# Automatic glass sheet sorting system

**Who needs it and why**
- Window factories cut glass in the order that wastes least, but their insulating glass lines need it in pairs, order by order. Sorting by hand breaks glass and hurts people.
- We install and service such lines, and build the machines that we add to them. Our own crews set this one up and maintain it.

**What it does**
- It takes in sheets standing on edge, measures their length and height, stores each one separately and sends them on in any order.

**Targets**
- 100 places. Each takes any sheet from 600 x 400 to 2,500 x 2,000 mm, up to 10 mm thick (125 kg). All may be full at once.
- Glass moves at 40 m/min or more.
- Any stored sheet stands on the exit conveyor within 40 s of its call.
- No metal touches the glass.
- Glass stays where it is if power or air fails. Emergency stop to ISO 13850.
- Parts that the glass wears are changed with hand tools.

**Site**
- Neighbouring conveyors carry the sheet's lower edge 560 mm above the floor, leaning back 8 degrees. Seen from the front, glass runs from right to left.
- Space: 14 m along the glass's travel, 12 m across it. Crane loads pass over at 3.2 m; the ceiling is at 6 m.
- The floor takes 50 kN under any one foot.
- Nothing longer than 6.5 m gets into the hall.
- 400 V three-phase, 12 kW connected at most; air at 6 bar.
- Dry hall with glass splinters.
- Fence, light curtains and control cabinet are outside this project.

**Volume and cost**
- 20 a year. A mid-priced machine: cost matters, but a stopped line costs the customer more.

**Making**
- Our works does general machining, steelwork, sheet metal and finishing. Regular suppliers cover castings, forgings, mouldings, extrusions, gears, heat treatment, rubber, plastics, drives and controls.

---

**A hundred full sheets**

A hundred sheets of 125 kg weigh 12.5 t, or 123 kN. Leaning at 8 degrees, they push back with 123 x sin 8° = 17 kN, about half of it at roof height. I allow 5 t for the store itself, so up to 17.5 t may have to move.

**Move the store or move the sheet**

One layout keeps the store still and sends the sheet to its place on a travelling conveyor. That moves far less mass, but it needs a 3.1 m shuttle on each side of the store. With entry, measuring and exit conveyors left in place, the line grows from 12.5 m to 18.7 m, and only 14 m is free. So the store travels: a cage crosses the line until the wanted slot is in line, and the sheet runs straight through. Three fixed roller walls make up the rest: infeed, measuring and outfeed.

**47 mm for each slot**

Each millimetre of slot pitch lengthens the cage by 0.1 m and its stroke by as much. At 60 mm the machine would need about 13.5 m across the line, against the 12 m allowed. At 47 mm it takes 10.9 m. Between 28 mm rollers that leaves 47 x cos 8° - 28 = 18.5 mm, enough for 10 mm glass.

The dividers are 18 rows of upright 15 mm tubes, 101 in a row, each with ten loose polyethylene rollers. Plain sleeves would be cheaper, but every sheet would rub along them for its full length. The price is 1,818 tubes to fit.

**A floor that rollers rise through**

Driven rollers in every slot would mean 1,700 of them. Instead, 17 rollers stand in the line between the cage's floor bars, which run the way the cage travels with no cross member between the end sills. The rollers lift a sheet 10 mm clear of the rubber strips on the bars, drive it, then sink 50 mm and leave it standing there.

Fourteen bars lie under a full sheet, with 8.8 kN on each over a 5.33 m span. A 50 x 200 x 4 tube in S355 sags about 11 mm under the glass; a 150 mm deep one would sag 24 mm. With its own weight and the dividers I expect 13 mm. The roller unit passes some 24 mm under an empty bar, so about 10 mm remains. The bend of the end sills, which carry all these bars, comes off that and off the pulleys' clearance below; I have still to work it out, and to stiffen the sills if it uses up the room.

**Transfer rollers twice the usual size**

The wall rollers are 50 mm across. Used under the cage, they would put the drive pulleys, 60 mm over their flanges, about 2 mm above the lower edges of the sheets in the next slots. At 100 mm the pulleys stay more than 20 mm below, or about 8 mm in a full cage.

All 17 turn in two comb-shaped plates. One toothed belt drives them and dips under each floor bar round an idler. A 750 W servo with a 10:1 gearbox gives 22 N m, so 22 / 0.05 = 440 N at the tread. Starting a 125 kg sheet at 1 m/s² takes 125 N plus some 40 N of rolling drag.

The lift has only two positions, so air will do. Two 63 mm cylinders give 1.87 kN each at 6 bar, 3.7 kN together. The sheet weighs 1.2 kN and the unit less than 1.5 kN. A torsion shaft with two levers keeps the comb level under a short sheet near one end.

**Carrying the cage**

Two size 35 profile rails carry the cage on ten carriages, a pair at each corner and one midway. A full cage brings about 172 / 4 = 43 kN to a corner, or up to 25 kN to a carriage rated 60 kN. The base's side beams are 150 x 200 x 6 tube on feet at most 1,460 mm apart. With 43 kN midway between two feet they see about 70 MPa and bend 0.6 mm.

The base is 10.6 m long and must pass the hall's 6.5 m limit, so it comes in two halves joined by fish plates. The middle rail and rack lengths bridge the joint.

**Driving and stopping 17.5 t**

A pinion on each side runs on a module 3 rack. Each 1.5 kW servo with a 40:1 gearbox gives 150 N m, or 5 kN at the 30 mm pitch radius. Starting at 0.3 m/s² takes 5.3 kN, and rolling drag at 1% takes 1.7 kN, against 10 kN available. Speed is 10 m/min.

On an emergency stop each brake slips at 4 N m at most, which is 4 x 40 / 0.03 = 5.3 kN at the rack. The drive plate's tongue sits in a milled way whose cheeks take that force. The force acts 33 mm from the gearbox and bends its 32 mm shaft to about 58 MPa; the pinion's tooth roots see some 200 MPa. The gearbox's bearings, rated for 6.6 kN radially, carry 5.33 / cos 20° = 5.7 kN. Brakes of 9 N m would hold 12 kN and overload both: about 13 kN on the bearings, and 460 MPa in the pinion's C45 steel, which yields below 400 MPa. They would stop a full cage in 10 mm; these take about 23 mm. The servos themselves can peak at 8 kN each, or 8 / cos 20° = 8.5 kN on the bearings, so the drives' torque limit must be set to 6.2 kN at the rack or less. Rubber buffers end the stroke.

**Three walls at 8 degrees**

Each wall has 33 driven edge rollers, 91 mm apart, and rows of free backing wheels with soft tyres. The belts of the infeed and outfeed walls get 16 N m, or 640 N at the 25 mm tread radius, and the measuring wall's gets 22 N m; a sheet needs the same 165 N as under the cage. A welded panel leans on a welded stand, held by four struts. The lower wheel rows are 200 mm apart and the upper ones 300 mm, so that low sheets find two rows. Between wall and cage the rollers are 248 mm apart, and a sheet needs twice that length, about 500 mm, to cross without tipping. An acetal plunger, pushed out by air between cage and outfeed wall, stops a sheet that overruns its slot.

On the measuring wall, photo eyes and the drive's encoder give the length. A laser sensor on a belt-driven carriage runs up behind an open slot and finds the top edge in about 2 s. Its drive gives 200 N for a carriage that weighs less than 10 N.

**Twenty a year: saw, laser, weld**

This volume pays for drilling jigs but not for moulds or dies. Frames are sawn tube, S235 in the base, the walls and the cage's roof bars, and S355 in the rest of the cage. Covers and most brackets are laser-cut, folded where needed. On the welded frames, only the faces that set the running accuracy are milled: rail seats, carriage pads and drive ways. Rollers are turned from polyurethane rod. Rails, racks, gearboxes, bearings, belts, cylinders and sensors are bought.

**Leads, hoses and a sudden stop**

A cable carrier in a trough on the base loops up behind the cage. Each wall, the transfer unit and the cage has a terminal box with a socket, so a crew can plug the line together. Air valves stand behind the outfeed wall. On a stop the supply is vented, and pilot check valves hold the lift where it is. A light beam along each side of the cage blocks its travel while glass sticks out of a slot.

**Building and servicing**

The base is levelled and anchored first, then come racks and rails, the transfer unit, the cage frame and its drives. Divider tubes go down through the roof bars, which takes 5.2 m of headroom. The crew does this, and any later change of tubes, some 2.8 m above the floor, so it needs a removable railed platform over the cage's roof, open where the tubes go in; its supports are still to be worked out. Its 1.1 m railing would reach about 3.9 m, so it must be off again before crane loads pass at 3.2 m. Walls are then aligned with the raised transfer rollers. The control pedestal, with touch panel, buttons, emergency stop and signal tower, comes last.

Backing wheels come out from behind, edge rollers are tapped out to the front once their pulley is loosened, and divider tubes pull out upward. The floor's rubber strips are 4.8 m long and lie between tube rows 183.5 mm apart; how a crew reaches in to glue new ones isn't settled. The transfer unit always lies under the cage, so work on it is slow.

**Check against the brief**

- 100 places: met, between 101 tubes in each row. Sheet range: met; the shortest sheet that crosses is about 500 mm, and the tallest ends 150 mm below the roof bars.
- Full load: to be tested, above all the 13 mm sag, the 8 mm pulley clearance, and the pinions and gearbox bearings in an emergency stop.
- Measuring: met for all sizes, as the height sensor runs from 190 to 2,150 mm above the sheet's lower edge.
- Glass speed: met, 45 m/min.
- Call time: met by calculation, about 35 s. That is 28 s for 4,653 mm of travel, 4 s for the sheet's run, and lift and ramps.
- No metal on glass: met; it touches polyurethane, polyethylene, rubber and acetal.
- Glass held on power or air failure, and emergency stop: provided for, to be tested.
- Hand-tool service: met on walls; not met on dividers until there is a roof platform; to be tested on the transfer unit; not shown for the rubber strips.
- Height, lean and direction of the glass: met, 560 mm, 8 degrees, right to left.
- Space: met, 12.5 x 10.9 m and 2.88 m high; the tubes' 5.2 m fits under the ceiling, with the crane kept away meanwhile.
- Foot load: about 44 kN, 43 from the cage and 1 from the base, to be tested. The M24 feet are rated 6,000 kg, or 59 kN, which is above the floor's 50 kN; M20 feet, rated 44 kN, would leave no margin.
- Longest piece: met, 5.8 m.
- Supply: met, 6 kW of motors within the 12 kW, and 6 bar.
- Splinters: sealed bearings and covers, to be tested.
- Price: not costed, so a mid-priced machine isn't shown; bought parts and shop hours must be priced before release.

**Open points**

The model that follows doesn't show this yet:
- Roof platform: holds up its release, as no tube can be fitted safely without it.
- Rubber strips: a way for a crew to reach in and glue new ones.

design.py (build123d, millimetres) builds the pieces and their assembly, and ends with product, the parts list, where each made piece names the folder of its shop programs. Part 1 of 4:

FILE: design.py
"""Automatic glass sheet sorting system: a 100-slot cage that travels across a line of three leaning roller walls."""
import math
from collections import defaultdict

from build123d import *


# ---- Glass line. In LINE, x runs against the glass's travel, y = 0 is the back of the sheet and z = 0 its lower edge.
LEAN, LINE_HEIGHT = 8, 560
LINE = Location((0, 0, LINE_HEIGHT), (-LEAN, 0, 0))
SLOPE = math.tan(math.radians(LEAN))
GLASS = (2500, 6, 2000)  # a full-size sheet in the slot that is in line; the heaviest is 10 thick
COVER_T, CAP_T, SKIN_T, GUSSET_T, PLATE_T = 1.5, 2, 2, 6, 12
BEND_R = {COVER_T: 6, CAP_T: 3}
BREAK = 0.5  # lead-in chamfers
CLEAR = {4: 4.5, 5: 5.5, 6: 6.6, 8: 9, 10: 11, 12: 13.5, 20: 22, 24: 26}
WASHER_T, LARGE_WASHER_T = {10: 2, 12: 2.5}, 2.5

# ---- Base: two welded halves. The rear half's frame mirrors the front one's
HALF_W = 1585
BASE_JOINT, BASE_HALF = 340, 5315
BASE_TUBE, CROSS_TUBE = (150, 200, 6), (150, 200, 5)
BASE_Z, BASE_TOP = 140, 240
BEAM_X = HALF_W - BASE_TUBE[0] / 2
INSIDE_X = HALF_W - BASE_TUBE[0]
CROSS_AT = (975, 2435, 3895, 5205)  # from the joint
FEET_X, FEET_AT = 1465, (220, 1200, 2235, 3695, 5130)  # beside the inner web; at the rear the last stands beyond the cage's corner at the end of its travel
BASE_PAD, BASE_PAD_X, FOOT_PAD = (100, 150, 20), 1493, (70, 70, 20)
ANCHOR_REACH, BASE_LUG_ANGLE, WALL_LUG_ANGLE = 85, 30, 55  # each foot's lug lies where a drill reaches its floor anchor from above
BASE_STUD = 24
FOOT_LOCK = FEET_X - BASE_STUD / 2 - (BASE_PAD_X - BASE_PAD[0] / 2)  # from a pad's inner edge to the stud
FISH_PLATE, NUT_PLATE, FISH_SCREWS = (300, 160), 140, [(y, z) for y in (45, 115) for z in (-50, 50)]
BUFFER_X, BUFFER_Z, BUFFER_D, BUFFER_H, BUFFER_PLATE_T = 1540, 350, 75, 55, 20
BASE_COVER = [(-5010, 25), (-5055, 25), (-5055, 305), (-5010, 400), (-4955, 400)]  # its caps stay clear of the cage over the buffers' stroke
BASE_CAP_SCREWS = [(-4965, BASE_Z + z) for z in (-55, 55)]
REAR_ROOM = 105  # the rear cover stands further out, clear of the cable carrier's loop
TROUGH, TROUGH_FROM, TROUGH_L = [(55, 45), (55, 0), (-55, 0), (-55, 45)], 2870, 2730

# ---- Guides and racks
SEAT, SEAT_PITCH, RAIL_X, RAIL_L, RAIL_PITCH = (140, 478, 10), 480, 1555, 3520, 80
SIZE_35, SIZE_25, SIZE_15 = (34, 29, 25), (23, 22, 16.6), (15, 15, 11)
RAIL_Z = BASE_TOP + SEAT[2]
CARRIAGE_H, CARRIAGE_HOLES = 48, [(x, y) for x in (-41, 41) for y in (-31, 31)]  # ISO 12090-1, size 35 flanged
MODULE, RACK_TEETH, PINION_TEETH, BACKLASH = 3, 220, 20, 0.2
TOOTH = math.pi * MODULE
RACK_L, RACK_W, RACK_X, RACKS, RACK_SCREW_X = RACK_TEETH * TOOTH, 29, 1443, 5, 17
RAIL_HOLES = [RAIL_PITCH * (k + 0.5) - RAIL_L / 2 for k in range(RAIL_L // RAIL_PITCH)]
RAILS_AT = [RAIL_L * (k - 1) for k in range(3)]  # the middle rail and the middle rack bridge the base's joint
SEATS_AT, RIB_H = range(SEAT_PITCH // 2, len(RAILS_AT) * RAIL_L // 2, SEAT_PITCH), 4
RACK_HOLES = [end * (at + side * SEAT_PITCH / 4) for end in (-1, 1) for at in SEATS_AT for side in (-1, 1)]
RIB_X = (RACK_X + RACK_W - MODULE - BEAM_X, RAIL_X - SIZE_35[0] / 2 - BEAM_X)  # the shoulders that rack and rail are laid against

# ---- Travel drives, behind the cage
PINION_R = MODULE * PINION_TEETH / 2
PINION_W, PINION_HUB, PINION_L, PINION_BORE, PINION_KEY, KEY_TOP, PINION_SCREW_Z = 30, 50, 42, 32, (10, 19.3), 19, 36
DRIVE_X, DRIVE_Y, PINION_Z = RACK_X - PINION_R, 3320, 252
DRIVE_PILOT, DRIVE_PCD, DRIVE_FLANGE, DRIVE_SINK = 90, 120, 110, 17.92  # ISO 10642 M8
DRIVE_SLOT_X, DRIVE_SPAN, SWITCH_X, DRIVE_PLATE = 87, 54, -70, (-85, 160, 148)
DRIVE_SCREW_Y, DRIVE_SEAT, WAY, WAY_PLAY, WAY_RELIEF = (-51, -17, 17, 51), (-26, 85, 168), (140, 4), 0.08, 0.5
CAM_BAR, CAM_TOP, TRIP = (30, 80, 10), 274, 10  # a switch passes 2 over its bar, and trips so far past the last slot

# ---- Cage
CAGE_FRONT, CAGE_BACK = -2330, 3200
POST, TOP_RAIL, SILL, BRACE = (100, 100, 6), (100, 100, 8), (100, 250, 5), (80, 100, 4)
RUNNER, EDGE_BAR, ROOF_BAR = (60, 80, 5), (50, 150, 4), (40, 80, 3)
FLOOR_BAR, NOSE_RODS = (50, 200, 4), 6
STAY, STAY_ANGLE, STAY_Y, STAY_ROWS = (50, 30, 3), 60, 2630, (6, 11)  # hold the roof within 2 against the leaning sheets' 8 kN
RUNNER_FROM, RUNNER_TO = -2340, 3440
CLAMP_BAR = (25, 90, 8)  # spreads a screw's pull over a roof bar's thin wall
PAD_Z = RAIL_Z + CARRIAGE_H
RUNNER_Z = PAD_Z + PLATE_T
FLOOR_Z = RUNNER_Z + RUNNER[1]
FLOOR_TOP = FLOOR_Z + EDGE_BAR[1]
SILL_TOP, POST_TOP, ROOF_Z = 690, 2590, 2690
POST_X, INNER_X = HALF_W - POST[0] / 2, 485
FRAME_Y = (CAGE_FRONT + POST[1] / 2, CAGE_BACK - POST[1] / 2)
PAIR = 150  # the load comes down at the corners, so each has two carriages, with 25 kN on one at most
CARRIAGE_Y = [FRAME_Y[0], FRAME_Y[0] + PAIR, sum(FRAME_Y) / 2, FRAME_Y[1] - PAIR, FRAME_Y[1]]
KEY_HOLE = 18  # screws under a corner post or in a roof bar are reached from above
STAY_L = round((CAGE_BACK - POST[1] - STAY_Y) / math.cos(math.radians(STAY_ANGLE)))
BRACE_ANGLE, BRACE_L = 53, 1470
BRACE_GUSSET = [(-50, 1700), (50, 1700), (140, 1790), (140, 2010), (50, 2100), (-50, 2100)]
CORNER_GUSSET = [(0, -70), (0, 155), (-215, 155), (-300, 75), (-300, -70)]
ROOF_GUSSET = [(0, 0), (-285, 0), (-285, -60), (-190, -155), (0, -155)]
ROWS, ROW_PITCH, SLOT_PITCH = 18, 183.5, 47
DIVIDERS = range(-46, 55)  # counted from the one that the sheet in line leans on
SPLICE = DIVIDERS[NOSE_RODS] - 0.5
ROW_X = [(k - (ROWS - 1) / 2) * ROW_PITCH for k in range(ROWS)]
DEEP_X = ROW_X[2:-2]  # the rows under a full-size sheet have floor bars, the two outer ones on each side edge bars
ROD_D, ROD_WALL, ROD_L, ROD_BREAK, ROD_HOLE = 15, 1, 2430, 0.4, 15.5  # a rod is free in the roof bar's holes and ends 18 under the roof strip
COLLAR_D, COLLAR_H, BUSH_HOLE, BUSH_SPIGOT, GRIP = 20, 3, 18, 8, 0.2  # collars and bush grip on eight ridges, by hand force
EDGE_ROD_L = ROD_L - FLOOR_BAR[1] + EDGE_BAR[1]
BEAD_D, BEAD_H, BEAD_FIRST, BEAD_PITCH, BEADS, BEAD_BORE = 28, 30, 52, 231, 10, 15.3
ROOF_STRIP = (28, 1)
STRIP_W, STRIP_T, STRIP_X, STRIP_END = 12, 10, 15.5, 40
OVERRUN = 35  # from the last slot to the buffers
TRAVEL = [-DIVIDERS[-1] * SLOT_PITCH - OVERRUN, -(DIVIDERS[0] + 1) * SLOT_PITCH + OVERRUN]
CAM_Y = {end: DRIVE_Y + stop + end * (TRIP - OVERRUN - DRIVE_SPAN + CAM_BAR[1] / 2) for end, stop in zip((-1, 1), TRAVEL)}
HEADER = [(-2335, 2530), (-2335, 2780), (-2225, 2882), (-2030, 2882), (-2030, 2850)]
SILL_COVER = [(-2350, 435), (-2400, 435), (-2400, 652), (-2362, 700), (-2338, 700)]
HEADER_SCREWS, SILL_SCREWS = ([(FRAME_Y[0] + y, z) for y in (-25, 25)] for z in (2560, 600))
SKIRT_X, SKIRT_FROM, SKIRT_L = 1610, -2360, 5600
SKIRT = [(-SKIRT_X, 255), (-SKIRT_X, 490), (-SKIRT_X + 20, 512)]
SKIRT_SCREWS, SKIRT_SCREW_Z = [(k - 2.5) * 1109 for k in range(6)], 350
VENTS, VENT_PITCH, VENT_FIRST, VENT, VENT_ANGLE, VENT_Z = 10, 48, 135, (135, 13), 56, 375

# ---- Gap eyes: a beam along each side of the cage watches all slots, 14 outside the divider rollers and 14 inside what stands still
GAP_EYE_X, GAP_EYE_Y, GAP_EYE_Z, REFLECTOR_Y = 1588, 2950, 615, -2214
GAP_EYE_D, GAP_EYE_THREAD, GAP_EYE_TAIL = 18, 36, 32
EYE_BRACKET, SWIVEL, SWIVEL_HOLES, REFLECTOR = (60, 6, 105), (44, 50, 26), (-18, 18), (20, 40, 4)

# ---- Edge rollers and their belts, sizes along y of LINE
TREAD_D, FLANGE_H = 50, 6
TRANSFER_D = 100
TYRE = [(FLANGE_H, -24), (FLANGE_H, -20), (0, -14), (0, 1), (FLANGE_H, 7), (FLANGE_H, 10)]  # height over the tread
AXLE, TRANSFER_AXLE = -TREAD_D / 2, -TRANSFER_D / 2
FACE, BACK = 14, 74  # the two faces of roller beam, wall frame and comb
SHAFT_D, SHAFT_HEAD, SHAFT_END, SHAFT_FLAT, FLAT_L, BOND = 15, 20, 115, 6.5, 12, 0.1
BEARING_D, BEARING_W, BEARING_LIP = 32, 9, 2  # 6002 with a flange
SEAT_D, JOURNAL_D, SHANK_D = BEARING_D + 0.02, SHAFT_D + 0.01, SHAFT_D - 0.02  # H7, m5, f6: only the front inner ring is tight
JOURNAL = (FACE - BEARING_LIP, FACE - BEARING_LIP + BEARING_W + 1)
PULLEY_D, PULLEY_TEETH, BELT_PITCH, PULLEY_SCREW = 54.7, 22, 8, 109  # HTD 8M
BELT_Y, BELT_W, BELT_T, BELT_BITE = 91.5, 20, 2.65, 0.6
MOTOR_FACE, MOTOR_PLATE_T, MOTOR_PILOT, MOTOR_PCD, MOTOR_SHAFT, TAKE_UP = 124, 8, 60, 70, 20, 30

# ---- Roller walls
WALLS = {"outfeed": -3172, "measuring": 3172, "infeed": 6272}
WALL_HALF, END_PLATE_T = 1530, 10
FRAME_HALF = WALL_HALF - END_PLATE_T
SKIN_FROM, SKIN_TO = 35, 2335
FOOT_TUBE, FOOT_TUBE_Z, FOOT_Y, FOOT_X = (80, 80, 3), 115, (-90, 660), 1460
END_PLATE = [(-130, 75), (700, 75), (700, 230), (590, 365), (498, 365), (485, 320), (440, 325), (230, 605), (26, 612), (10, 500), (125, 500),
             (125, 390), (-126, 390), (-126, 305), (15, 305), (15, 155), (-130, 155)]
END_WINDOW = [(185, 243), (385, 243), (205, 530)]
WALL_COVER = [(-100, 225), (-130, 225), (-130, 495), (-85, 542), (-36, 542)]
ROLLER_BEAM, STILE, SLOT_STILE, MIDDLE_STILE, WHEEL_RAIL = (60, 120, 5), (40, 60, 5), (20, 60, 2.5), (60, 10), (40, 40, 6)
BEAM_TOP, STILE_TOP, FRAME_MID = ROLLER_BEAM[1] / 2, SKIN_TO - STILE[0], (FACE + BACK) / 2
STILE_X = FRAME_HALF - STILE[0] / 2
BEAM_BOLTS = (-30, 30)
ROLLER_X = [(k - 16) * 91 for k in range(33)]
ARM_X, ARM_SCREW_Y = [sum(ROLLER_X[k:k + 2]) / 2 for k in (0, 10, 21, 31)], -58
MOTOR_X, MOTOR_S, MOTOR_SLOTS = ROLLER_X[0], -219, [(-35, 85), (35, 85)]
MOTOR_REACH = FRAME_HALF + MOTOR_X
GUIDE, GUIDE_S, GUIDE_X, GUIDE_HOLES = (552, 45, 15), 13, [(k - 2) * 556 for k in range(5)], (-180, 180)  # short lengths, with room to grow
GUIDE_SCREWS = [at + x for at in GUIDE_X for x in GUIDE_HOLES]
GUARD_END = [(1390, 20), (1390, 0), (1495, 0), (1495, -70)]
EYE_X, EYE_S = 1410, 22
# The end stop reaches out toward the cage: a sheet breaks the gap eye's beam 24 before it meets the stop
STOP_X, STOP_S, STOP_D, STOP_PLAY, STOP_L, STOP_THREAD, STOP_STROKE, STOP_HOLES = 1550, 100, 20, 0.5, 92, 18, 25, 22
STOP_SPACER, STOP_BODY_L, STOP_ROD_OUT = (50, 40, 95), 62, 6
WHEEL_D, WHEEL_W, WHEEL_RISE, WINDOW = 50, 20, 14, (50, 26)
UPPER_ROWS, UPPER_X = [845 + 300 * k for k in range(5)], [(k - 4.5) * 320 for k in range(10)]
LOWER_ROWS, LOWER_X = [145 + 200 * k for k in range(3)], [(k - 7) * 203 for k in range(15)]
SLOT_X, SLOT_S, SLOT_W, SLOT_L, STRIP_SCREW = 1315, 1232, 100, 1994, 984
SLOT_STILE_X = [-SLOT_X + side * (SLOT_W + SLOT_STILE[0]) / 2 for side in (-1, 1)]
STILE_SCREWS, EDGE_SCREWS, EDGE_SCREW_S = [120 + 530 * k for k in range(5)], (-750, 0, 750), (44, SKIN_TO - STILE[0] / 2)
SKIN_SCREWS = [(side * STILE_X, s) for side in (-1, 1) for s in STILE_SCREWS] + [(x, s) for x in EDGE_SCREWS for s in EDGE_SCREW_S]
STRUT_D, STRUT_THREAD, EYE_T, EYE_REACH, LUG_REACH, LUG_T = 25, 35, 12, 45, 30, 10
STRUTS = {"Short strut": ((520, 340), 1130), "Long strut": ((565, 340), 2090)}  # pin in the end plate, lug up the stile

# ---- Height probe, behind the open slot of the measuring wall
PROBE_X, PROBE_S, PROBE_STROKE = SLOT_STILE_X[1], 190, 1960
PROBE_RAIL_FROM, PROBE_RAIL_L, PROBE_HOLES = 145, 2080, [20 + 60 * k for k in range(35)]
PROBE_H, PROBE_PLATE_T, PROBE_SCREWS = 28, 8, 26
PROBE_STOP, PROBE_BUFFER, PROBE_STOP_Y, PROBE_STOP_S = (10, 45, 10), (10, 20, 15), BACK + 25, 46  # a buffer on each stop meets the carriage
PROBE_PULLEYS, PROBE_TAKE_UP, BRACKET_T = (80, 2272), 12, 5
PROBE_BELT_X = PROBE_X + SLOT_STILE[0] / 2 + BRACKET_T + BELT_Y - BACK
PROBE_REACH = PROBE_H + PROBE_PLATE_T + BELT_T + PULLEY_D / 2
CLAMP, CLAMP_S, CLAMP_SPAN, GROOVES, GROOVE_W, GROOVE_H = (45, 10, 66), 53, 15, 8, 5.4, 3.5  # takes HTD 8M teeth
PROBE_GUARD, PROBE_GUARD_L, GUARD_POST_D, GUARD_POST_L, GUARD_POSTS, GUARD_EDGE = [(0, 0), (0, 124), (48, 124)], 2228, 16, 50, (-950, 0, 950), 9

# ---- Transfer unit, drawn raised
BED, BED_Y, BED_TOP, LIFT = (200, 50, 6), -30, -487, 50
COMB_T, SPINE, SPINE_S, SPINE_L = 5, (50, 30, 3), -305, 2800
FINGER_X = [x + ROW_PITCH / 2 for x in ROW_X[:-1]]
FINGER_W, FINGER_TOP, GAP_W, GAP_S = 56, TRANSFER_AXLE + 28, 70, -245
GAP_RISE = [0 if x in DEEP_X else FLOOR_BAR[1] - EDGE_BAR[1] for x in ROW_X]  # comb and belt pass 10 under each bar of a full cage
COMB_END = [(1496, -85), (1425, -250), (1425, -330), (1375, -410), (1235, -410), (1190, -352), (1070, -352), (1040, -320)]
IDLER_D, IDLER_S, END_IDLER_X, IDLER_STUD, RETURN_X, RETURN_S = 80, -275, 1360, 22, 1335, -375
DIPS = [(x, IDLER_S + rise) for x, rise in zip((-END_IDLER_X, *DEEP_X, END_IDLER_X), GAP_RISE[1:])]
SNUB = (80 - RETURN_X, RETURN_S - 10)  # this idler lifts the return run, and wraps the belt round the motor's pulley
IDLERS = [*DIPS, SNUB, (RETURN_X, RETURN_S)]
BLOCK, BLOCK_AT, BLOCK_SCREWS = (30, 80), (60, 95), (-25, 25)
CYLINDER_X, CYLINDER_Y, CYLINDER_L, CYLINDER_HOLES, LIFT_PAD_T = ROW_X[-5], -5, 99, 56.5, 10  # ISO 21287, 63 x 50
LIFT_RAIL_X, LIFT_RAIL_S, LIFT_RAIL_HOLES, LIFT_CARRIAGE_S, LIFT_CARRIAGE_H, LIFT_SCREWS = FINGER_X[-3], -270, (-60, 0, 60), -301, 40, 35
TORSION_D, TORSION_L, TORSION_Y, PILLOW_X, PILLOW_H, PILLOW_HOLES = 25, 1570, -60, 760, 36.5, 105  # UCP205
LEVER_X, LEVER_T, PIN_S, INSERT_SCREW, PILLOW_PAD = 700, 10, -405, 17, (40, 140, PLATE_T)

# ---- Terminal boxes, and the air valves behind the outfeed wall
BOX_PLATE, BOX_HOLES, BOX_H, EARTH_X, LUG_L = (260, 110, 8), 180, 62, 118, 26.5
VALVE_PLATE_X, VALVE_X, VALVE_HOLES, AIR_Z, DUMP_X = 1250, 70, 90, 120, 50

# ---- Control pedestal: its front faces -y of PEDESTAL
PEDESTAL = Location((-2631, -3632, 0), (0, 0, 66))
DESK_W, SOLE_T = 276, 10
PEDESTAL_FRONT = [(0, SOLE_T), (0, 45), (120, 110), (120, 905), (45, 955), (45, 1003)]
DESK = [(45, 1005), (90, 1005), (315, 1255), (400, 1255)]
PEDESTAL_BACK = [(399, 1251), (245, 720), (245, 290), (385, 60), (385, SOLE_T + 1)]
HANDLE, HANDLE_D, TOWER_Y, TOWER_D, TOWER_BASE, TIER_H, TIER_RING = (-55, 975), 42, 352, 56, 122, 54, 8
BAR_Z, BAR_SCREWS, BAR, SOCKET_Z, PANEL_HOLE = (340, 670), (-100, 100), (6, 30), 33, 22.3  # IEC 60947-5-1 holes
PANE, PANE_ROOM, GASKET_W = (160, 105), 1.5, 5
SCREEN, SCREEN_CUT, SCREEN_AT, SCREEN_SCREWS = (236, 170), (192, 138), 200, (214, 150)
BUTTON_X, BUTTON_AT, TERMINAL_Y, TERMINAL_HOLES = (-90, -30, 30, 90), 65, 250, 110
DESK_PLANE = Plane((0, *DESK[1]), x_dir=(1, 0, 0), z_dir=(0, DESK[1][1] - DESK[2][1], DESK[2][0] - DESK[1][0]))

UP, DOWN, AHEAD, BEHIND, LEFT, RIGHT = (0, 0, 1), (0, 0, -1), (0, -1, 0), (0, 1, 0), (-1, 0, 0), (1, 0, 0)
ON_BASE, HANGING = (Align.CENTER, Align.CENTER, Align.MIN), (Align.CENTER, Align.CENTER, Align.MAX)


# ======== Places that follow from the sizes
def rod_y(divider, z):
    """Where a divider's axis passes the height z."""
    return divider * SLOT_PITCH + BEAD_D / 2 / math.cos(math.radians(LEAN)) + (z - LINE_HEIGHT) * SLOPE


def standing(x, divider, floor, d=0):
    """The place of a divider's tube whose rim stands at the height floor."""
    z = floor + d / 2 * math.sin(math.radians(LEAN))
    return Pos(x, rod_y(divider, z), z) * Rot(-LEAN, 0, 0)


def in_line(x, y, s):
    return (LINE * Pos(x, y, s)).position


def square(across, along=None):
    return [(a * across / 2, b * (along or across) / 2) for a in (-1, 1) for b in (-1, 1)]


def bolt_circle(d):
    return square(d / math.sqrt(2))


def strut_pins(name):
    foot, s = STRUTS[name]
    return Vector(0, *foot), in_line(0, BACK + LUG_REACH, s)


def strut_length(name):
    foot, head = strut_pins(name)
    return round((head - foot).length) - 2 * EYE_REACH


def wheel_spots(measuring):
    """Backing wheels of a wall; a middle strip takes the place of two."""
    spots = [(x, s) for s in UPPER_ROWS for x in UPPER_X] + [(x, s) for s in LOWER_ROWS for x in LOWER_X]
    return [(x, s) for x, s in spots if measuring or x or s < SLOT_S - SLOT_L / 2]


# ======== Sketches and features that many pieces share
def tube(w, h, wall):
    """Cold-formed hollow section, EN 10219."""
    with BuildSketch() as s:
        RectangleRounded(w, h, 2 * wall)
        RectangleRounded(w - 2 * wall, h - 2 * wall, wall, mode=Mode.SUBTRACT)
    return s.sketch


def outline(points, corner=0):
    turning = sum(a[0] * b[1] - a[1] * b[0] for a, b in zip(points, points[1:] + points[:1]))
    with BuildSketch() as s:
        Polygon(*(points if turning > 0 else points[::-1]), align=None)
        if corner:
            fillet(s.vertices(), corner)
    return s.sketch


def half_section(*points):
    """Radius and height of each corner of a round piece."""
    return Plane.XZ * outline(list(points))


def folded(points, t):
    """A sheet that lies to the right of a line of (y, z) points, bent at each corner."""
    line = [Vector(p) for p in points]
    ways = [(b - a).normalized() for a, b in zip(line, line[1:])]
    rights = [Vector(w.Y, -w.X) for w in ways]
    other = [p + (a + b) * (t / (1 + a.dot(b))) for p, a, b in zip(line, rights[:1] + rights, rights + rights[-1:])]
    with BuildSketch() as s:
        add(outline([(p.X, p.Y) for p in line + other[::-1]]))
        for k in range(1, len(line) - 1):
            outer, inner = (line[k], other[k]) if ways[k - 1].cross(ways[k]).Z < 0 else (other[k], line[k])
            fillet(s.vertices().sort_by_distance(inner)[0], BEND_R[t])
            fillet(s.vertices().sort_by_distance(outer)[0], BEND_R[t] + t)
    return Plane.YZ * s.sketch


def belt_loop(wheels):
    """A belt clockwise round (x, y, d) wheels; a negative d runs on its back. Its teeth are left off"""
    with BuildSketch() as s:
        for out, mode in ((BELT_T, Mode.ADD), (0, Mode.SUBTRACT)):
            ring = [(Vector(x, y), d / 2 + out - BELT_T * (d < 0)) for x, y, d in wheels]
            after = ring[1:] + ring[:1]
            leave = [math.atan2((b - a).Y, (b - a).X) + math.acos((r - q) / (b - a).length) for (a, r), (b, q) in zip(ring, after)]
            with BuildLine():
                for k, ((a, r), (b, q)) in enumerate(zip(ring, after)):
                    wrap = (leave[k - 1] - leave[k]) % math.copysign(math.tau, r)
                    rays = [Vector(math.cos(leave[k] + wrap * f), math.sin(leave[k] + wrap * f)) for f in (1, 0.5, 0)]
                    ThreePointArc(*[a + ray * r for ray in rays])
                    Line(a + rays[2] * r, b + rays[2] * q)
            make_face(mode=mode)
    return s.sketch


def involute_gear(module, teeth, backlash):
    pitch = module * teeth / 2
    base, tip, root = pitch * math.cos(math.radians(20)), pitch + module, pitch - 1.25 * module
    roll = lambda r: math.tan(math.acos(base / r)) - math.acos(base / r)
    half = lambda r: (math.pi * module / 2 - backlash) / (2 * pitch) + roll(pitch) - roll(max(r, base))
    spot = lambda r, a: (r * math.cos(a), r * math.sin(a))
    radii = [base + (tip - base) * k / 5 for k in range(6)]
    with BuildSketch() as s:
        with BuildLine():
            for k in range(teeth):
                a, step = k * math.tau / teeth, math.tau / teeth
                for side in (-1, 1):
                    Line(spot(root, a + side * half(root)), spot(base, a + side * half(base)))
                    Spline(*[spot(r, a + side * half(r)) for r in radii])
                ThreePointArc(spot(tip, a - half(tip)), spot(tip, a), spot(tip, a + half(tip)))
                ThreePointArc(spot(root, a + half(root)), spot(root, a + step / 2), spot(root, a + step - half(root)))
        make_face()
    return s.sketch


def rail_section(w, h, waist, play=0):
    """A profile rail with its two ball tracks, or with play the room for it in a carriage."""
    side = [(w / 2, 0), (w / 2, 0.3 * h), (waist / 2, 0.45 * h), (waist / 2, 0.6 * h), (w / 2, 0.75 * h), (w / 2, h + play)]
    return Plane.XZ * outline([(x + play, z) for x, z in side] + [(-x - play, z) for x, z in side[::-1]])


def holes(points, into, d, depth):
    with Locations(*[Plane(p, z_dir=-Vector(into)).location for p in points]):
        Hole(d / 2, depth)


def countersinks(points, into, d):
    with Locations(*[Plane(p, z_dir=into).offset(d / 2).location for p in points]):
        Cone(d / 2 + 2, 0, d / 2 + 2, align=HANGING, mode=Mode.SUBTRACT)


def blind_threads(points, into, d, core, depth):
    """Tapped holes, with the core drilled 5 deeper to the drill's point."""
    section = half_section((0, 0), (d / 2, 0), (d / 2, depth), (core / 2, depth), (core / 2, depth + 5), (0, depth + 5 + 0.3 * core))
    for p in points:
        revolve(Plane(p, z_dir=into).location * section, Axis(p, into), mode=Mode.SUBTRACT)


def hexagon(across, z=0):
    with BuildSketch(Plane.XY.offset(z)) as s:
        RegularPolygon(across / 2, 6, major_radius=False)
    return s.sketch


# ======== Base
def make_side_beam():
    w, h, wall = BASE_TUBE
    with BuildPart() as p:
        extrude(Plane.XZ * tube(*BASE_TUBE), amount=-BASE_HALF)
        holes([(-w / 2, y, z) for y, z in FISH_SCREWS], RIGHT, CLEAR[12], 2 * wall)
        holes([(w / 2, BASE_JOINT - y, z - BASE_Z) for y, z in BASE_CAP_SCREWS], LEFT, 6, 2 * wall)
        for side in (-1, 1):  # room for the feet's studs, whichever face is down
            holes([(FEET_X - BEAM_X, y, side * h / 2) for y in FEET_AT], (0, 0, -side), CLEAR[BASE_STUD], 2 * wall)
    return p.part


def plain_tube(section, length):
    with BuildPart() as p:
        extrude(Plane.YZ * tube(*section), amount=length / 2, both=True)
    return p.part


def make_cross_member():
    return plain_tube(CROSS_TUBE, 2 * INSIDE_X)


def make_centre_tie():
    return plain_tube(CROSS_TUBE, CROSS_AT[1] - CROSS_AT[0] - CROSS_TUBE[0])


def make_end_tie():
    return plain_tube(CROSS_TUBE, CROSS_AT[3] - CROSS_AT[2] - CROSS_TUBE[0])


def make_rail_seat():
    """All seats of a base half are milled to one plane and two lines of shoulders after welding."""
    with BuildPart() as p:
        Box(*SEAT, align=HANGING)
        with Locations((RIB_X[0], 0)):
            Box(RIB_X[1] - RIB_X[0], SEAT[1], RIB_H, align=(Align.MIN, Align.CENTER, Align.MIN))
        for x, count in ((RAIL_X, SEAT_PITCH // RAIL_PITCH), (RACK_X + RACK_SCREW_X, 2)):
            with Locations((x - BEAM_X, 0)), GridLocations(0, SEAT_PITCH / count, 1, count):
                Hole(8 / 2)
    return p.part


def make_base_pad():
    with BuildPart() as p:
        Box(*BASE_PAD, align=HANGING)
        with Locations((FEET_X - BASE_PAD_X, 0)):
            Hole(BASE_STUD / 2)
        holes([(-BASE_PAD[0] / 2, 0, -BASE_PAD[2] / 2)], RIGHT, 8, FOOT_LOCK + 2)  # a brass-tipped screw locks the levelled stud
    return p.part


def make_foot_pad():
    with BuildPart() as p:
        Box(*FOOT_PAD, align=HANGING)
        Hole(20 / 2)
    return p.part


def make_nut_plate():
    with BuildPart() as p:
        with BuildSketch(Plane.YZ):
            with Locations(((FISH_SCREWS[0][0] + FISH_SCREWS[-1][0]) / 2, 0)):
                RectangleRounded(NUT_PLATE, NUT_PLATE, 10)
        extrude(amount=PLATE_T / 2, both=True)
        holes([(0, y, z) for y, z in FISH_SCREWS], RIGHT, 12, PLATE_T)
    return p.part


def make_fish_plate():
    with BuildPart() as p:
        with BuildSketch(Plane.YZ):
            RectangleRounded(*FISH_PLATE, 10)
            with Locations(*[(end * y, z) for y, z in FISH_SCREWS for end in (-1, 1)]):
                Circle(CLEAR[12] / 2, mode=Mode.SUBTRACT)
        extrude(amount=PLATE_T / 2, both=True)
    return p.part


def make_buffer_plate():
    with BuildPart() as p:
        with BuildSketch(Plane.XZ):
            with Locations((0, 76)):
                RectangleRounded(BASE_TUBE[0] - 4, 348, 10)
        extrude(amount=BUFFER_PLATE_T / 2, both=True)
        holes([(BUFFER_X - BEAM_X, 0, BUFFER_Z - BASE_Z)], BEHIND, 12, BUFFER_PLATE_T)
    return p.part


def make_switch_cam():
    near, far = (DRIVE_X + SWITCH_X - INSIDE_X + side * CAM_BAR[0] / 2 for side in (1, -1))
    top = CAM_TOP - CAM_BAR[2]
    with BuildPart() as p:
        extrude(Plane.XZ * outline([(0, 90), (0, 225), (near, 225), (near, top), (far, top), (far, 195)]), amount=PLATE_T / 2, both=True)
    return p.part


def make_cam_bar():
    with BuildPart() as p:
        Box(*CAM_BAR, align=HANGING)
    return p.part


def cover(points, half):
    with BuildPart() as p:
        extrude(folded(points, COVER_T), amount=half, both=True)
    return p.part


def cover_cap(points, screws):
    with BuildPart() as p:
        extrude(Plane.YZ * outline(points, BEND_R[COVER_T] + COVER_T), amount=CAP_T / 2, both=True)
        holes([(0, y, z) for y, z in screws], RIGHT, CLEAR[6], CAP_T)
    return p.part


def make_base_cover():
    return cover(BASE_COVER, HALF_W)


def base_cap(room):
    edge, top = BASE_COVER[-1]
    return cover_cap(BASE_COVER[:-1] + [(edge + room, top), (edge + room, 60)], [(y + room, z) for y, z in BASE_CAP_SCREWS])


def make_base_cover_cap():
    return base_cap(0)


def make_rear_cover_cap():
    return base_cap(REAR_ROOM)


def make_cable_trough():
    return cover(TROUGH, TROUGH_L / 2)


def make_box_plate():
    with BuildPart() as p:
        Box(*BOX_PLATE, align=ON_BASE)
        with Locations((-BOX_HOLES / 2, 0), (BOX_HOLES / 2, 0), (EARTH_X, 0)):
            Hole(6 / 2)
    return p.part


def make_valve_plate():
    with BuildPart() as p:
        Box(*BOX_PLATE, align=ON_BASE)
        for side in (-1, 1):
            with Locations((VALVE_X + side * VALVE_HOLES / 2, 0), (-VALVE_X, side * VALVE_HOLES / 2)):
                Hole(5 / 2)
    return p.part


# ======== Cage
def make_runner():
    return plain_tube(RUNNER, RUNNER_TO - RUNNER_FROM)


def make_runner_cap():
    with BuildPart() as p:
        with BuildSketch(Plane.XZ):
            RectangleRounded(*RUNNER[:2], 2 * RUNNER[2])
        extrude(amount=GUSSET_T / 2, both=True)
    return p.part


def make_carriage_pad():
    with BuildPart() as p:
        with BuildSketch():
            RectangleRounded(104, 100, 5)
        extrude(amount=PLATE_T)
        with Locations(*CARRIAGE_HOLES):
            Hole(CLEAR[10] / 2)
    return p.part


def make_drive_seat():
    inner, outer, width = DRIVE_SEAT
    with BuildPart() as p:
        with BuildSketch(Plane.XY.offset(-WAY[1])):
            with Locations(((inner + outer) / 2, 0)):
                RectangleRounded(outer - inner, width, 5)
            with Locations(*[(0, y) for y in DRIVE_SCREW_Y]):
                SlotCenterToCenter(4, 14.5, mode=Mode.SUBTRACT)  # sets the backlash
        extrude(amount=PLATE_T + WAY[1])
        Box(3 * outer, *WAY, align=HANGING, mode=Mode.SUBTRACT)  # the drive plate slides in this way, whose cheeks take the brake's 5.3 kN
    return p.part


def make_skirt_boss():
    with BuildPart() as p:
        Cylinder(25 / 2, SKIRT_X - COVER_T - HALF_W, align=ON_BASE)
        Hole(6 / 2)
    return p.part


def rod_bar(section, dividers, keep=None):
    """A bar of the floor, or the part of it on one side of the splice, which leans with the rods."""
    w, h, wall = section
    front, mouths = CAGE_FRONT + POST[1], [(0, rod_y(k, FLOOR_TOP), 0) for k in dividers]
    with BuildPart() as p:
        extrude(Pos(0, front, -h / 2) * (Plane.XZ * tube(*section)), amount=front + POST[1] - CAGE_BACK)
        if keep:
            split(bisect_by=Plane((0, rod_y(SPLICE, FLOOR_TOP), 0), z_dir=(0, 1, -SLOPE)), keep=keep)
        holes(mouths, (0, -SLOPE, -1), BUSH_HOLE, 2 * wall)
    return p.part


def make_floor_bar():
    return rod_bar(FLOOR_BAR, DIVIDERS[NOSE_RODS:], Keep.TOP)


def make_floor_bar_nose():
    return rod_bar(EDGE_BAR, DIVIDERS[:NOSE_RODS], Keep.BOTTOM)


def make_edge_bar():
    return rod_bar(EDGE_BAR, DIVIDERS)


def row_strip(w, t):
    with BuildPart() as p:
        Box(w, (len(DIVIDERS) - 1) * SLOT_PITCH + 2 * STRIP_END, t, align=(Align.CENTER, Align.MIN, Align.MIN))
    return p.part


def make_support_strip():
    return row_strip(STRIP_W, STRIP_T)


def make_roof_strip():
    return row_strip(*ROOF_STRIP)


def rod(length):
    with BuildPart() as p:
        Cylinder(ROD_D / 2, length, align=ON_BASE)
        chamfer(p.edges().sort_by(Axis.Z)[0], ROD_BREAK)
        Hole(ROD_D / 2 - ROD_WALL)
    return p.part


def make_divider_rod():
    return rod(ROD_L)


def make_edge_rod():
    return rod(EDGE_ROD_L)


def make_roof_bar():
    w, h, wall = ROOF_BAR
    with BuildPart() as p:
        extrude(Plane.XZ.offset(-CAGE_FRONT) * tube(*ROOF_BAR), amount=CAGE_FRONT - CAGE_BACK)
        mouths = [(0, rod_y(k, ROOF_Z + h), h / 2) for k in DIVIDERS]
        holes(mouths, (0, -SLOPE, -1), ROD_HOLE, h + 2 * wall)  # through both walls: each rod goes in and comes out upward by itself
        holes([(0, y, -h / 2) for y in FRAME_Y], UP, CLEAR[8], 2 * wall)
        holes([(0, y, h / 2) for y in FRAME_Y], DOWN, KEY_HOLE, 2 * wall)
    return p.part


def make_clamp_bar():
    with BuildPart() as p:
        Box(*CLAMP_BAR, align=ON_BASE)
        Hole(CLEAR[8] / 2)
    return p.part


def make_sill():
    return plain_tube(SILL, 2 * (HALF_W - POST[0]))


def make_corner_post():
    with BuildPart() as p:
        extrude(tube(*POST), amount=POST_TOP - FLOOR_Z)
        holes([(POST[0] / 2, y - FRAME_Y[0], z - FLOOR_Z) for y, z in HEADER_SCREWS + SILL_SCREWS], LEFT, 6, 2 * POST[2])
    return p.part


def make_inner_post():
    return plain_tube(POST, POST_TOP - SILL_TOP)


def make_top_rail():
    with BuildPart() as p:
        extrude(Plane.YZ * tube(*TOP_RAIL), amount=HALF_W, both=True)
        holes([(x, 0, TOP_RAIL[1] / 2) for x in ROW_X], DOWN, 8, 2 * TOP_RAIL[2])
        with Locations(*[(side * (RAIL_X + x), y) for side in (-1, 1) for x, y in CARRIAGE_HOLES if x < 0]):
            Hole(KEY_HOLE / 2)
    return p.part


def raking_tube(section, length, angle):
    """Mitred to stand on a beam and lie against a post."""
    with BuildPart() as p:
        extrude(tube(*section), amount=length, both=True)
        split(bisect_by=Plane(Location((0, 0, -length / 2), (0, 90 - angle, 0))), keep=Keep.TOP)
        split(bisect_by=Plane(Location((0, 0, length / 2), (0, -angle, 0))), keep=Keep.BOTTOM)
    return p.part


def make_brace():
    return raking_tube(BRACE, BRACE_L, BRACE_ANGLE)


def make_stay():
    return raking_tube(STAY, STAY_L, STAY_ANGLE)


def gusset(points):
    with BuildPart() as p:
        extrude(Plane.XZ * outline(points, 3), amount=GUSSET_T / 2, both=True)
    return p.part


def make_brace_gusset():
    return gusset(BRACE_GUSSET)


def make_corner_gusset():
    return gusset(CORNER_GUSSET)


def make_roof_gusset():
    return gusset(ROOF_GUSSET)


def make_header_cover():
    return cover(HEADER, HALF_W)


def make_header_cap():
    return cover_cap(HEADER[:-1] + [(HEADER[-1][0], 2630), (-2130, HEADER[0][1])], HEADER_SCREWS)


def make_sill_cover():
    return cover(SILL_COVER, HALF_W)


def make_sill_cap():
    back = CAGE_FRONT + POST[1]
    return cover_cap(SILL_COVER[1:-1] + [(back, SILL_COVER[-1][1]), (back, SILL_COVER[0][1])], SILL_SCREWS)


def make_skirt():
    with BuildPart() as p:
        extrude(folded(SKIRT, COVER_T), amount=SKIRT_L / 2, both=True)
        with BuildSketch(Plane.XZ.offset(SKIRT_X)):
            for end in (-1, 1):  # vents at both ends, so that one piece serves both sides
                with Locations(*[(end * (SKIRT_L / 2 - VENT_FIRST - k * VENT_PITCH), VENT_Z) for k in range(VENTS)]):
                    SlotOverall(*VENT, rotation=-end * VENT_ANGLE)
            with Locations(*[(x, SKIRT_SCREW_Z) for x in SKIRT_SCREWS]):
                Circle(CLEAR[6] / 2)
        extrude(amount=-COVER_T, mode=Mode.SUBTRACT)
    return p.part


def make_eye_bracket():
    with BuildPart() as p:  # one piece serves for a swivel clamp or a reflector
        Box(*EYE_BRACKET, align=ON_BASE)
        holes([(0, 0, GAP_EYE_Z - FLOOR_TOP + z) for z in SWIVEL_HOLES], BEHIND, 5, EYE_BRACKET[1])
    return p.part


def make_drive_plate():
    inner, outer, width = DRIVE_PLATE
    with BuildPart() as p:
        with BuildSketch():
            with Locations(((inner + outer) / 2, 0)):
                RectangleRounded(outer - inner, width, 8)
        extrude(amount=PLATE_T)
        with Locations((0, 0, PLATE_T)), GridLocations(0, WAY[0] - WAY_PLAY + width, 1, 2):  # the tongue for the seat's way
            Box(3 * outer, width, WAY[1] + WAY_RELIEF, align=HANGING, mode=Mode.SUBTRACT)
        Hole(DRIVE_PILOT / 2)
        chamfer(p.edges().filter_by(GeomType.CIRCLE).group_by(SortBy.RADIUS)[-1].sort_by(Axis.Z)[-1], BREAK)
        with Locations(*bolt_circle(DRIVE_PCD)):
            Hole(CLEAR[8] / 2)
        countersinks([(x, y, 0) for x, y in bolt_circle(DRIVE_PCD)], UP, DRIVE_SINK)
        with Locations((SWITCH_X, -DRIVE_SPAN), (SWITCH_X, DRIVE_SPAN), *[(DRIVE_SLOT_X, y) for y in DRIVE_SCREW_Y]):
            Hole(12 / 2)
    return p.part


def make_pinion():
    with BuildPart() as p:
        extrude(involute_gear(MODULE, PINION_TEETH, BACKLASH), amount=PINION_W)
        Cylinder(PINION_HUB / 2, PINION_L, align=ON_BASE)
        Hole(PINION_BORE / 2)
        chamfer(p.edges().group_by(Axis.Z)[-1], BREAK)
        Box(PINION_KEY[1], PINION_KEY[0], PINION_L, align=(Align.MIN, Align.CENTER, Align.MIN), mode=Mode.SUBTRACT)
        holes([(PINION_HUB / 2, 0, PINION_SCREW_Z)], LEFT, 6, 12)
    return p.part


# ======== Edge rollers
def make_roller_shaft():
    with BuildPart() as p:
        steps = ((SHAFT_HEAD, TYRE[0][1], JOURNAL[0]), (JOURNAL_D, *JOURNAL), (SHANK_D, JOURNAL[1], SHAFT_END))
        revolve(half_section((0, TYRE[0][1]), *[(d / 2, z) for d, *ends in steps for z in ends], (0, SHAFT_END)), Axis.Z)
        rims = p.edges().filter_by(GeomType.CIRCLE).sort_by(Axis.Z)
        chamfer([rims[0], rims[-1]], BREAK)
        with Locations((SHAFT_FLAT, 0, SHAFT_END)):  # flat for the pulley's set screw
            Box(SHAFT_D, SHAFT_D, FLAT_L, align=(Align.MIN, Align.CENTER, Align.MAX), mode=Mode.SUBTRACT)
    return p.part


def tyre(tread):
    bore = (SHAFT_HEAD + BOND) / 2
    with BuildPart() as p:
        revolve(half_section((bore, TYRE[0][1]), *[(tread / 2 + rise, z) for rise, z in TYRE], (bore, TYRE[-1][1])), Axis.Z)
    return p.part


def make_edge_roller():
    return tyre(TREAD_D)


def make_transfer_roller():
    return tyre(TRANSFER_D)


# ======== Roller walls
def make_foot_beam():
    with BuildPart() as p:
        extrude(Plane.YZ * tube(*FOOT_TUBE), amount=FRAME_HALF, both=True)
        with GridLocations(2 * FOOT_X, 0, 2, 1):
            Hole(CLEAR[20] / 2)
    return p.part


def make_foot_tie():
    return plain_tube(FOOT_TUBE, FOOT_Y[1] - FOOT_Y[0] - FOOT_TUBE[0])


def make_end_plate():
    with BuildPart() as p:
        with BuildSketch(Plane.YZ):
            add(outline(END_PLATE, 6))
            add(outline(END_WINDOW, 22), mode=Mode.SUBTRACT)
            with Locations((578, 268)):
                SlotOverall(85, 40, rotation=-60, mode=Mode.SUBTRACT)
        extrude(amount=END_PLATE_T / 2, both=True)
        holes([in_line(0, FRAME_MID, s) for s in BEAM_BOLTS], RIGHT, CLEAR[12], END_PLATE_T)
        holes([(0, *foot) for foot, s in STRUTS.values()], RIGHT, 10, END_PLATE_T)
    return p.part


def gearbox_plate(rim, slots=()):
    with BuildPart() as p:
        with BuildSketch():
            add(rim)
            Circle(MOTOR_PILOT / 2 + 0.2, mode=Mode.SUBTRACT)
            with Locations(*bolt_circle(MOTOR_PCD)):
                Circle(CLEAR[6] / 2, mode=Mode.SUBTRACT)
            if slots:  # the plate slides to tighten the belt
                with Locations(*slots):
                    SlotCenterToCenter(TAKE_UP, CLEAR[10], rotation=90, mode=Mode.SUBTRACT)
        extrude(amount=-MOTOR_PLATE_T)
    return p.part


def make_motor_plate():
    return gearbox_plate(outline([(-50, -50), (50, -50), (50, 115), (-50, 115)], 6), MOTOR_SLOTS)


def make_motor_bracket():
    with BuildPart() as p:
        extrude(outline([(-MOTOR_REACH, 55), (50, 55), (50, 115), (-MOTOR_REACH, 115)]), amount=-PLATE_T)
        with Locations(*MOTOR_SLOTS):
            Hole(10 / 2)
    return p.part


def make_roller_beam():
    depth, wall = ROLLER_BEAM[0], 2 * ROLLER_BEAM[2]
    with BuildPart() as p:
        extrude(Pos(0, FRAME_MID) * (Plane.YZ * tube(*ROLLER_BEAM)), amount=FRAME_HALF - PLATE_T, both=True)
        holes([(x, FACE, AXLE) for x in ROLLER_X], BEHIND, SEAT_D, depth)  # both walls in line
        holes([(x, FACE, EDGE_SCREW_S[0]) for x in EDGE_SCREWS], BEHIND, 5, wall)
        holes([(x, FACE, EYE_S) for x in (-EYE_X, EYE_X)], BEHIND, CLEAR[12], wall)
        holes([(x, BACK, EYE_S) for x in (-EYE_X, EYE_X)], AHEAD, 12, wall)
        holes([(x, BACK, GUIDE_S) for x in GUIDE_SCREWS], AHEAD, 5, wall)
    return p.part


def make_beam_cap():
    with BuildPart() as p:
        Box(PLATE_T, *ROLLER_BEAM[:2])
        holes([(0, 0, s) for s in BEAM_BOLTS], RIGHT, 12, PLATE_T)
    return p.part


def upright(section, tapped=()):
    with BuildPart() as p:
        extrude(Plane.XY.offset(BEAM_TOP) * tube(*section), amount=STILE_TOP - BEAM_TOP)
        if tapped:
            holes([(0, -section[1] / 2, s) for s in tapped], BEHIND, 5, 2 * section[2])
    return p.part


def make_stile():
    return upright(STILE, STILE_SCREWS)


def make_slot_stile():
    return upright(SLOT_STILE)


def make_middle_stile():
    with BuildPart() as p:
        with Locations((0, 0, BEAM_TOP)):
            Box(*MIDDLE_STILE, STILE_TOP - BEAM_TOP, align=ON_BASE)
    return p.part


def make_probe_stile():
    with BuildPart() as p:
        with Locations((0, 0, BEAM_TOP)):
            Box(*SLOT_STILE[:2], STILE_TOP - BEAM_TOP, align=ON_BASE)
        blind_threads([(0, SLOT_STILE[1] / 2, PROBE_RAIL_FROM + s) for s in PROBE_HOLES], AHEAD, 4, 3.3, 8)
    return p.part


def make_head_rail():
    with BuildPart() as p:
        extrude(Plane.YZ * tube(STILE[1], STILE[0], STILE[2]), amount=FRAME_HALF, both=True)
        holes([(x, -STILE[1] / 2, 0) for x in EDGE_SCREWS], BEHIND, 5, 2 * STILE[2])
    return p.part


def wheel_rail(start, end, wheels):
    w, h, t = WHEEL_RAIL
    with BuildPart() as p:
        extrude(Plane.YZ.offset(start) * outline([(0, 0), (w, 0), (w, t), (t, t), (t, h), (0, h)]), amount=end - start)
        holes([(x, FACE + w - WHEEL_D / 2, 0) for x in wheels], UP, 6, t)
    return p.part


def make_upper_wheel_rail():
    return wheel_rail(SLOT_STILE_X[1] + SLOT_STILE[0] / 2, FRAME_HALF - STILE[0], UPPER_X[1:])


def make_lower_wheel_rail():
    return wheel_rail(SLOT_STILE_X[1] + SLOT_STILE[0] / 2, FRAME_HALF - STILE[0], LOWER_X[1:])


def make_short_wheel_rail():
    return wheel_rail(STILE[0] - FRAME_HALF, SLOT_STILE_X[0] - SLOT_STILE[0] / 2, (UPPER_X[0], LOWER_X[0]))


def make_strut_lug():
    with BuildPart() as p:
        extrude(Plane.YZ * outline([(-LUG_REACH, -35), (18, -18), (18, 18), (-LUG_REACH, 35)]), amount=LUG_T / 2, both=True)
        holes([(0, 0, 0)], RIGHT, 10, LUG_T)
    return p.part


def strut(name):
    half = strut_length(name) / 2
    with BuildPart() as p:
        Cylinder(STRUT_D / 2, 2 * half)
        for end in (-1, 1):
            blind_threads([(0, 0, end * half)], (0, 0, -end), 10, 8.5, STRUT_THREAD)
    return p.part


def make_short_strut():
    return strut("Short strut")


def make_long_strut():
    return strut("Long strut")


def skin(measuring):
    """It lies on the wheel rails."""
    with BuildPart() as p:
        with BuildSketch(Plane.XZ):
            with Locations((0, (SKIN_FROM + SKIN_TO) / 2)):
                Rectangle(2 * WALL_HALF, SKIN_TO - SKIN_FROM)
            with Locations(*wheel_spots(measuring)):
                Rectangle(*WINDOW, mode=Mode.SUBTRACT)
            with Locations(*SKIN_SCREWS):
                Circle(CLEAR[6] / 2, mode=Mode.SUBTRACT)
            if measuring:
                with Locations((-SLOT_X, SLOT_S)):
                    Rectangle(SLOT_W, SLOT_L, mode=Mode.SUBTRACT)
            else:
                with Locations(*[(x, SLOT_S) for x in (-SLOT_X, 0, SLOT_X)]):
                    Rectangle(SLOT_W - 20, SLOT_L - 50, mode=Mode.SUBTRACT)
                    with GridLocations(0, 2 * STRIP_SCREW, 1, 2):
                        Circle(CLEAR[5] / 2, mode=Mode.SUBTRACT)
        extrude(amount=SKIN_T)
    return p.part


def make_wall_skin():
    return skin(False)


def make_measuring_skin():
    return skin(True)


def make_slot_strip():
    with BuildPart() as p:
        with BuildSketch(Plane.XZ):
            RectangleRounded(SLOT_W, SLOT_L, 2)
            with GridLocations(0, 2 * STRIP_SCREW, 1, 2):
                SlotCenterToCenter(2, CLEAR[5], rotation=90, mode=Mode.SUBTRACT)
        extrude(amount=SKIN_T)
    return p.part


def make_belt_guide():
    with BuildPart() as p:
        Box(*GUIDE)
        holes([(x, 0, 0) for x in GUIDE_HOLES], BEHIND, CLEAR[6], GUIDE[1])
    return p.part


def make_belt_guard():
    with BuildPart() as p:
        extrude(Plane.XZ * outline(GUARD_END + [(-x, s) for x, s in GUARD_END[::-1]], 5), amount=-SKIN_T)
        holes([(x, 0, GUIDE_S) for x in GUIDE_SCREWS], BEHIND, CLEAR[6], SKIN_T)
    return p.part


def make_wall_cover():
    with BuildPart() as p:
        extrude(folded(WALL_COVER, COVER_T), amount=WALL_HALF, both=True)
        holes([(x, ARM_SCREW_Y, WALL_COVER[-1][1]) for x in ARM_X], DOWN, 7.5, COVER_T)
    return p.part


def make_cover_arm():
    front, top, root = WALL_COVER[1][0] + COVER_T, WALL_COVER[-1][1] - COVER_T, in_line(0, FACE, 2 * ROLLER_BEAM[2] - BEAM_TOP)
    rim = [(root.Y, root.Z), (root.Y + (top - root.Z) * SLOPE, top), (-78, top), (front, 488), (front, 240), (-108, 240), (-96, 476), (-65, root.Z)]
    with BuildPart() as p:
        extrude(Plane.YZ * outline(rim), amount=PLATE_T / 2, both=True)
        blind_threads([(0, ARM_SCREW_Y, top)], DOWN, 6, 5, 14)
    return p.part


def make_stop_spacer():
    with BuildPart() as p:
        with Locations((FRAME_HALF - STOP_X, 0)):
            Box(*STOP_SPACER, align=(Align.MIN, Align.CENTER, Align.MIN))
        Hole((STOP_D + STOP_PLAY) / 2)
        blind_threads([(x, y, STOP_SPACER[2]) for x, y in square(STOP_HOLES)], DOWN, 4, 3.3, 10)
    return p.part

def make_stop_plunger():
    with BuildPart() as p:
        Cylinder(STOP_D / 2, STOP_L, align=ON_BASE)
        chamfer(p.edges().filter_by(GeomType.CIRCLE), BREAK)
        blind_threads([(0, 0, 0)], UP, 8, 6.8, STOP_THREAD)
    return p.part


# ======== Height probe
def make_probe_plate():
    sensor, belt, top = -SLOT_X - PROBE_X, PROBE_BELT_X - PROBE_X, CLAMP_S + CLAMP[2] / 2
    with BuildPart() as p:
        extrude(Plane.XZ * outline([(sensor - 16, -25), (belt + CLAMP[0] / 2, -25), (belt + CLAMP[0] / 2, top), (belt - 25, top), (-25, 25), (sensor - 16, 16)], 4), amount=-PROBE_PLATE_T)
        holes([(x, 0, s) for x, s in square(PROBE_SCREWS)], BEHIND, CLEAR[4], PROBE_PLATE_T)
        holes([(sensor, 0, 0)], BEHIND, 12, PROBE_PLATE_T)
        holes([(belt + x, 0, CLAMP_S) for x in (-CLAMP_SPAN, CLAMP_SPAN)], BEHIND, 5, PROBE_PLATE_T)
    return p.part


def make_belt_clamp():
    with BuildPart() as p:
        Box(*CLAMP, align=(Align.CENTER, Align.MIN, Align.CENTER))
        with BuildSketch(Plane.XZ):
            with GridLocations(0, BELT_PITCH, 1, GROOVES):
                Rectangle(CLAMP[0], GROOVE_W)
        extrude(amount=-GROOVE_H, mode=Mode.SUBTRACT)
        holes([(x, 0, 0) for x in (-CLAMP_SPAN, CLAMP_SPAN)], BEHIND, CLEAR[5], CLAMP[1])
    return p.part


def make_probe_motor_plate():
    return gearbox_plate(outline([(-PROBE_REACH, -55), (50, -55), (50, 55), (-PROBE_REACH, 55)]))


def make_probe_guard():
    with BuildPart() as p:
        extrude(folded(PROBE_GUARD, COVER_T), amount=PROBE_GUARD_L / 2, both=True)
        holes([(x, 0, GUARD_EDGE) for x in GUARD_POSTS], BEHIND, CLEAR[6], COVER_T)
    return p.part


def make_guard_post():
    with BuildPart() as p:
        Cylinder(GUARD_POST_D / 2, GUARD_POST_L, align=HANGING)
        blind_threads([(0, 0, 0)], DOWN, 5, 4.2, 12)
    return p.part


def make_probe_stop():
    with BuildPart() as p:
        Box(*PROBE_STOP, align=(Align.CENTER, Align.MAX, Align.MAX))
    return p.part


def make_probe_buffer():
    with BuildPart() as p:
        Box(*PROBE_BUFFER, align=(Align.CENTER, Align.MAX, Align.MIN))
    return p.part


def make_idler_bracket():
    lap, notch = -PROBE_REACH - 50, STILE_TOP - PROBE_PULLEYS[1]  # it lies on the stile's side, tucked under the head rail
    with BuildPart() as p:
        with BuildSketch():
            add(outline([(lap, -25), (22, -25), (22, 22), (-PROBE_REACH, 58), (-PROBE_REACH, notch), (lap, notch)]))
            SlotCenterToCenter(PROBE_TAKE_UP, CLEAR[12], rotation=90, mode=Mode.SUBTRACT)  # the idler slides to tighten the belt
        extrude(amount=-BRACKET_T)
    return p.part


# ======== Transfer unit
def make_lift_bed():
    with BuildPart() as p:
        extrude(Pos(0, BED_Y, -BED[1] / 2) * (Plane.YZ * tube(*BED)), amount=INSIDE_X, both=True)
        for side in (-1, 1):
            holes([(side * CYLINDER_X + x, CYLINDER_Y + y, 0) for x, y in square(CYLINDER_HOLES)], DOWN, 6, 2 * BED[2])
    return p.part


def make_pillow_pad():
    with BuildPart() as p:
        Box(*PILLOW_PAD, align=ON_BASE)
        with GridLocations(0, PILLOW_HOLES, 1, 2):
            Hole(10 / 2)
    return p.part


def make_guide_bracket():
    with BuildPart() as p:
        extrude(Plane.XZ * outline([(-70, BED_TOP), (70, BED_TOP), (35, LIFT_CARRIAGE_S + 35), (-35, LIFT_CARRIAGE_S + 35)]), amount=PLATE_T)
        holes([(x, 0, LIFT_CARRIAGE_S + s) for x, s in square(LIFT_SCREWS)], AHEAD, CLEAR[6], PLATE_T)
    return p.part


def make_comb():
    edge = []
    for x, left, right in zip(FINGER_X, GAP_RISE, GAP_RISE[1:]):
        root = (ROW_PITCH - GAP_W) / 2
        edge += [(x - root, GAP_S + left), (x - FINGER_W / 2, FINGER_TOP), (x + FINGER_W / 2, FINGER_TOP), (x + root, GAP_S + right)]
    with BuildPart() as p:
        extrude(Plane.XZ * outline(edge[1:-1] + COMB_END + [(-x, s) for x, s in COMB_END[::-1]], 12), amount=-COMB_T)
        holes([(x, 0, TRANSFER_AXLE) for x in FINGER_X], BEHIND, SEAT_D, COMB_T)  # both combs in line
        holes([(x, 0, s) for x, s in IDLERS], BEHIND, CLEAR[12], COMB_T)
        holes([(x, 0, LIFT_RAIL_S + s) for x in (-LIFT_RAIL_X, LIFT_RAIL_X) for s in LIFT_RAIL_HOLES], BEHIND, CLEAR[6], COMB_T)
    return p.part


def make_comb_spine():
    return plain_tube(SPINE, SPINE_L)


def make_lift_pad():
    with BuildPart() as p:
        extrude(outline([(-20, CYLINDER_Y - 20), (20, CYLINDER_Y - 20), (20, BACK), (-20, BACK)], 3), amount=-LIFT_PAD_T)
        with Locations((0, CYLINDER_Y)):  # wide, so that the piston rod finds its own place
            Hole(CLEAR[12] / 2)
    return p.part


def make_hanger():
    top = SPINE_S - SPINE[1] / 2 - PIN_S
    with BuildPart() as p:
        extrude(Plane.YZ * outline([(-16, top), (-16, -16), (16, -16), (16, top)]), amount=LEVER_T / 2, both=True)
        holes([(0, 0, 0)], RIGHT, 10, LEVER_T)
    return p.part


def make_lever():
    with BuildPart() as p:
        with BuildSketch(Plane.YZ):
            add(outline([(-24, -24), (133, -16), (133, 16), (-24, 24)], 14))
            Circle(TORSION_D / 2 + 0.1, mode=Mode.SUBTRACT)
            with Locations((107, 0)):
                SlotCenterToCenter(14, 12.2, mode=Mode.SUBTRACT)
        extrude(amount=LEVER_T / 2, both=True)
    return p.part


def make_torsion_shaft():
    with BuildPart() as p:
        with BuildSketch(Plane.YZ):
            Circle(TORSION_D / 2)
        extrude(amount=TORSION_L / 2, both=True)
    return p.part


def make_motor_block():
    with BuildPart() as p:
        Box(*BLOCK, MOTOR_FACE - MOTOR_PLATE_T - BACK, align=HANGING)
        blind_threads([(0, y, 0) for y in BLOCK_SCREWS], DOWN, 10, 8.5, 15)
    return p.part


def make_transfer_motor_plate():
    edge, top = BLOCK_AT[0] + BLOCK[0] / 2, -BLOCK_AT[1] - (BLOCK[1] + TAKE_UP) / 2
    return gearbox_plate(outline([(-46, -46), (edge - 40, top), (edge, top), (edge, 46), (-46, 46)], 6), [(BLOCK_AT[0], y - BLOCK_AT[1]) for y in BLOCK_SCREWS])
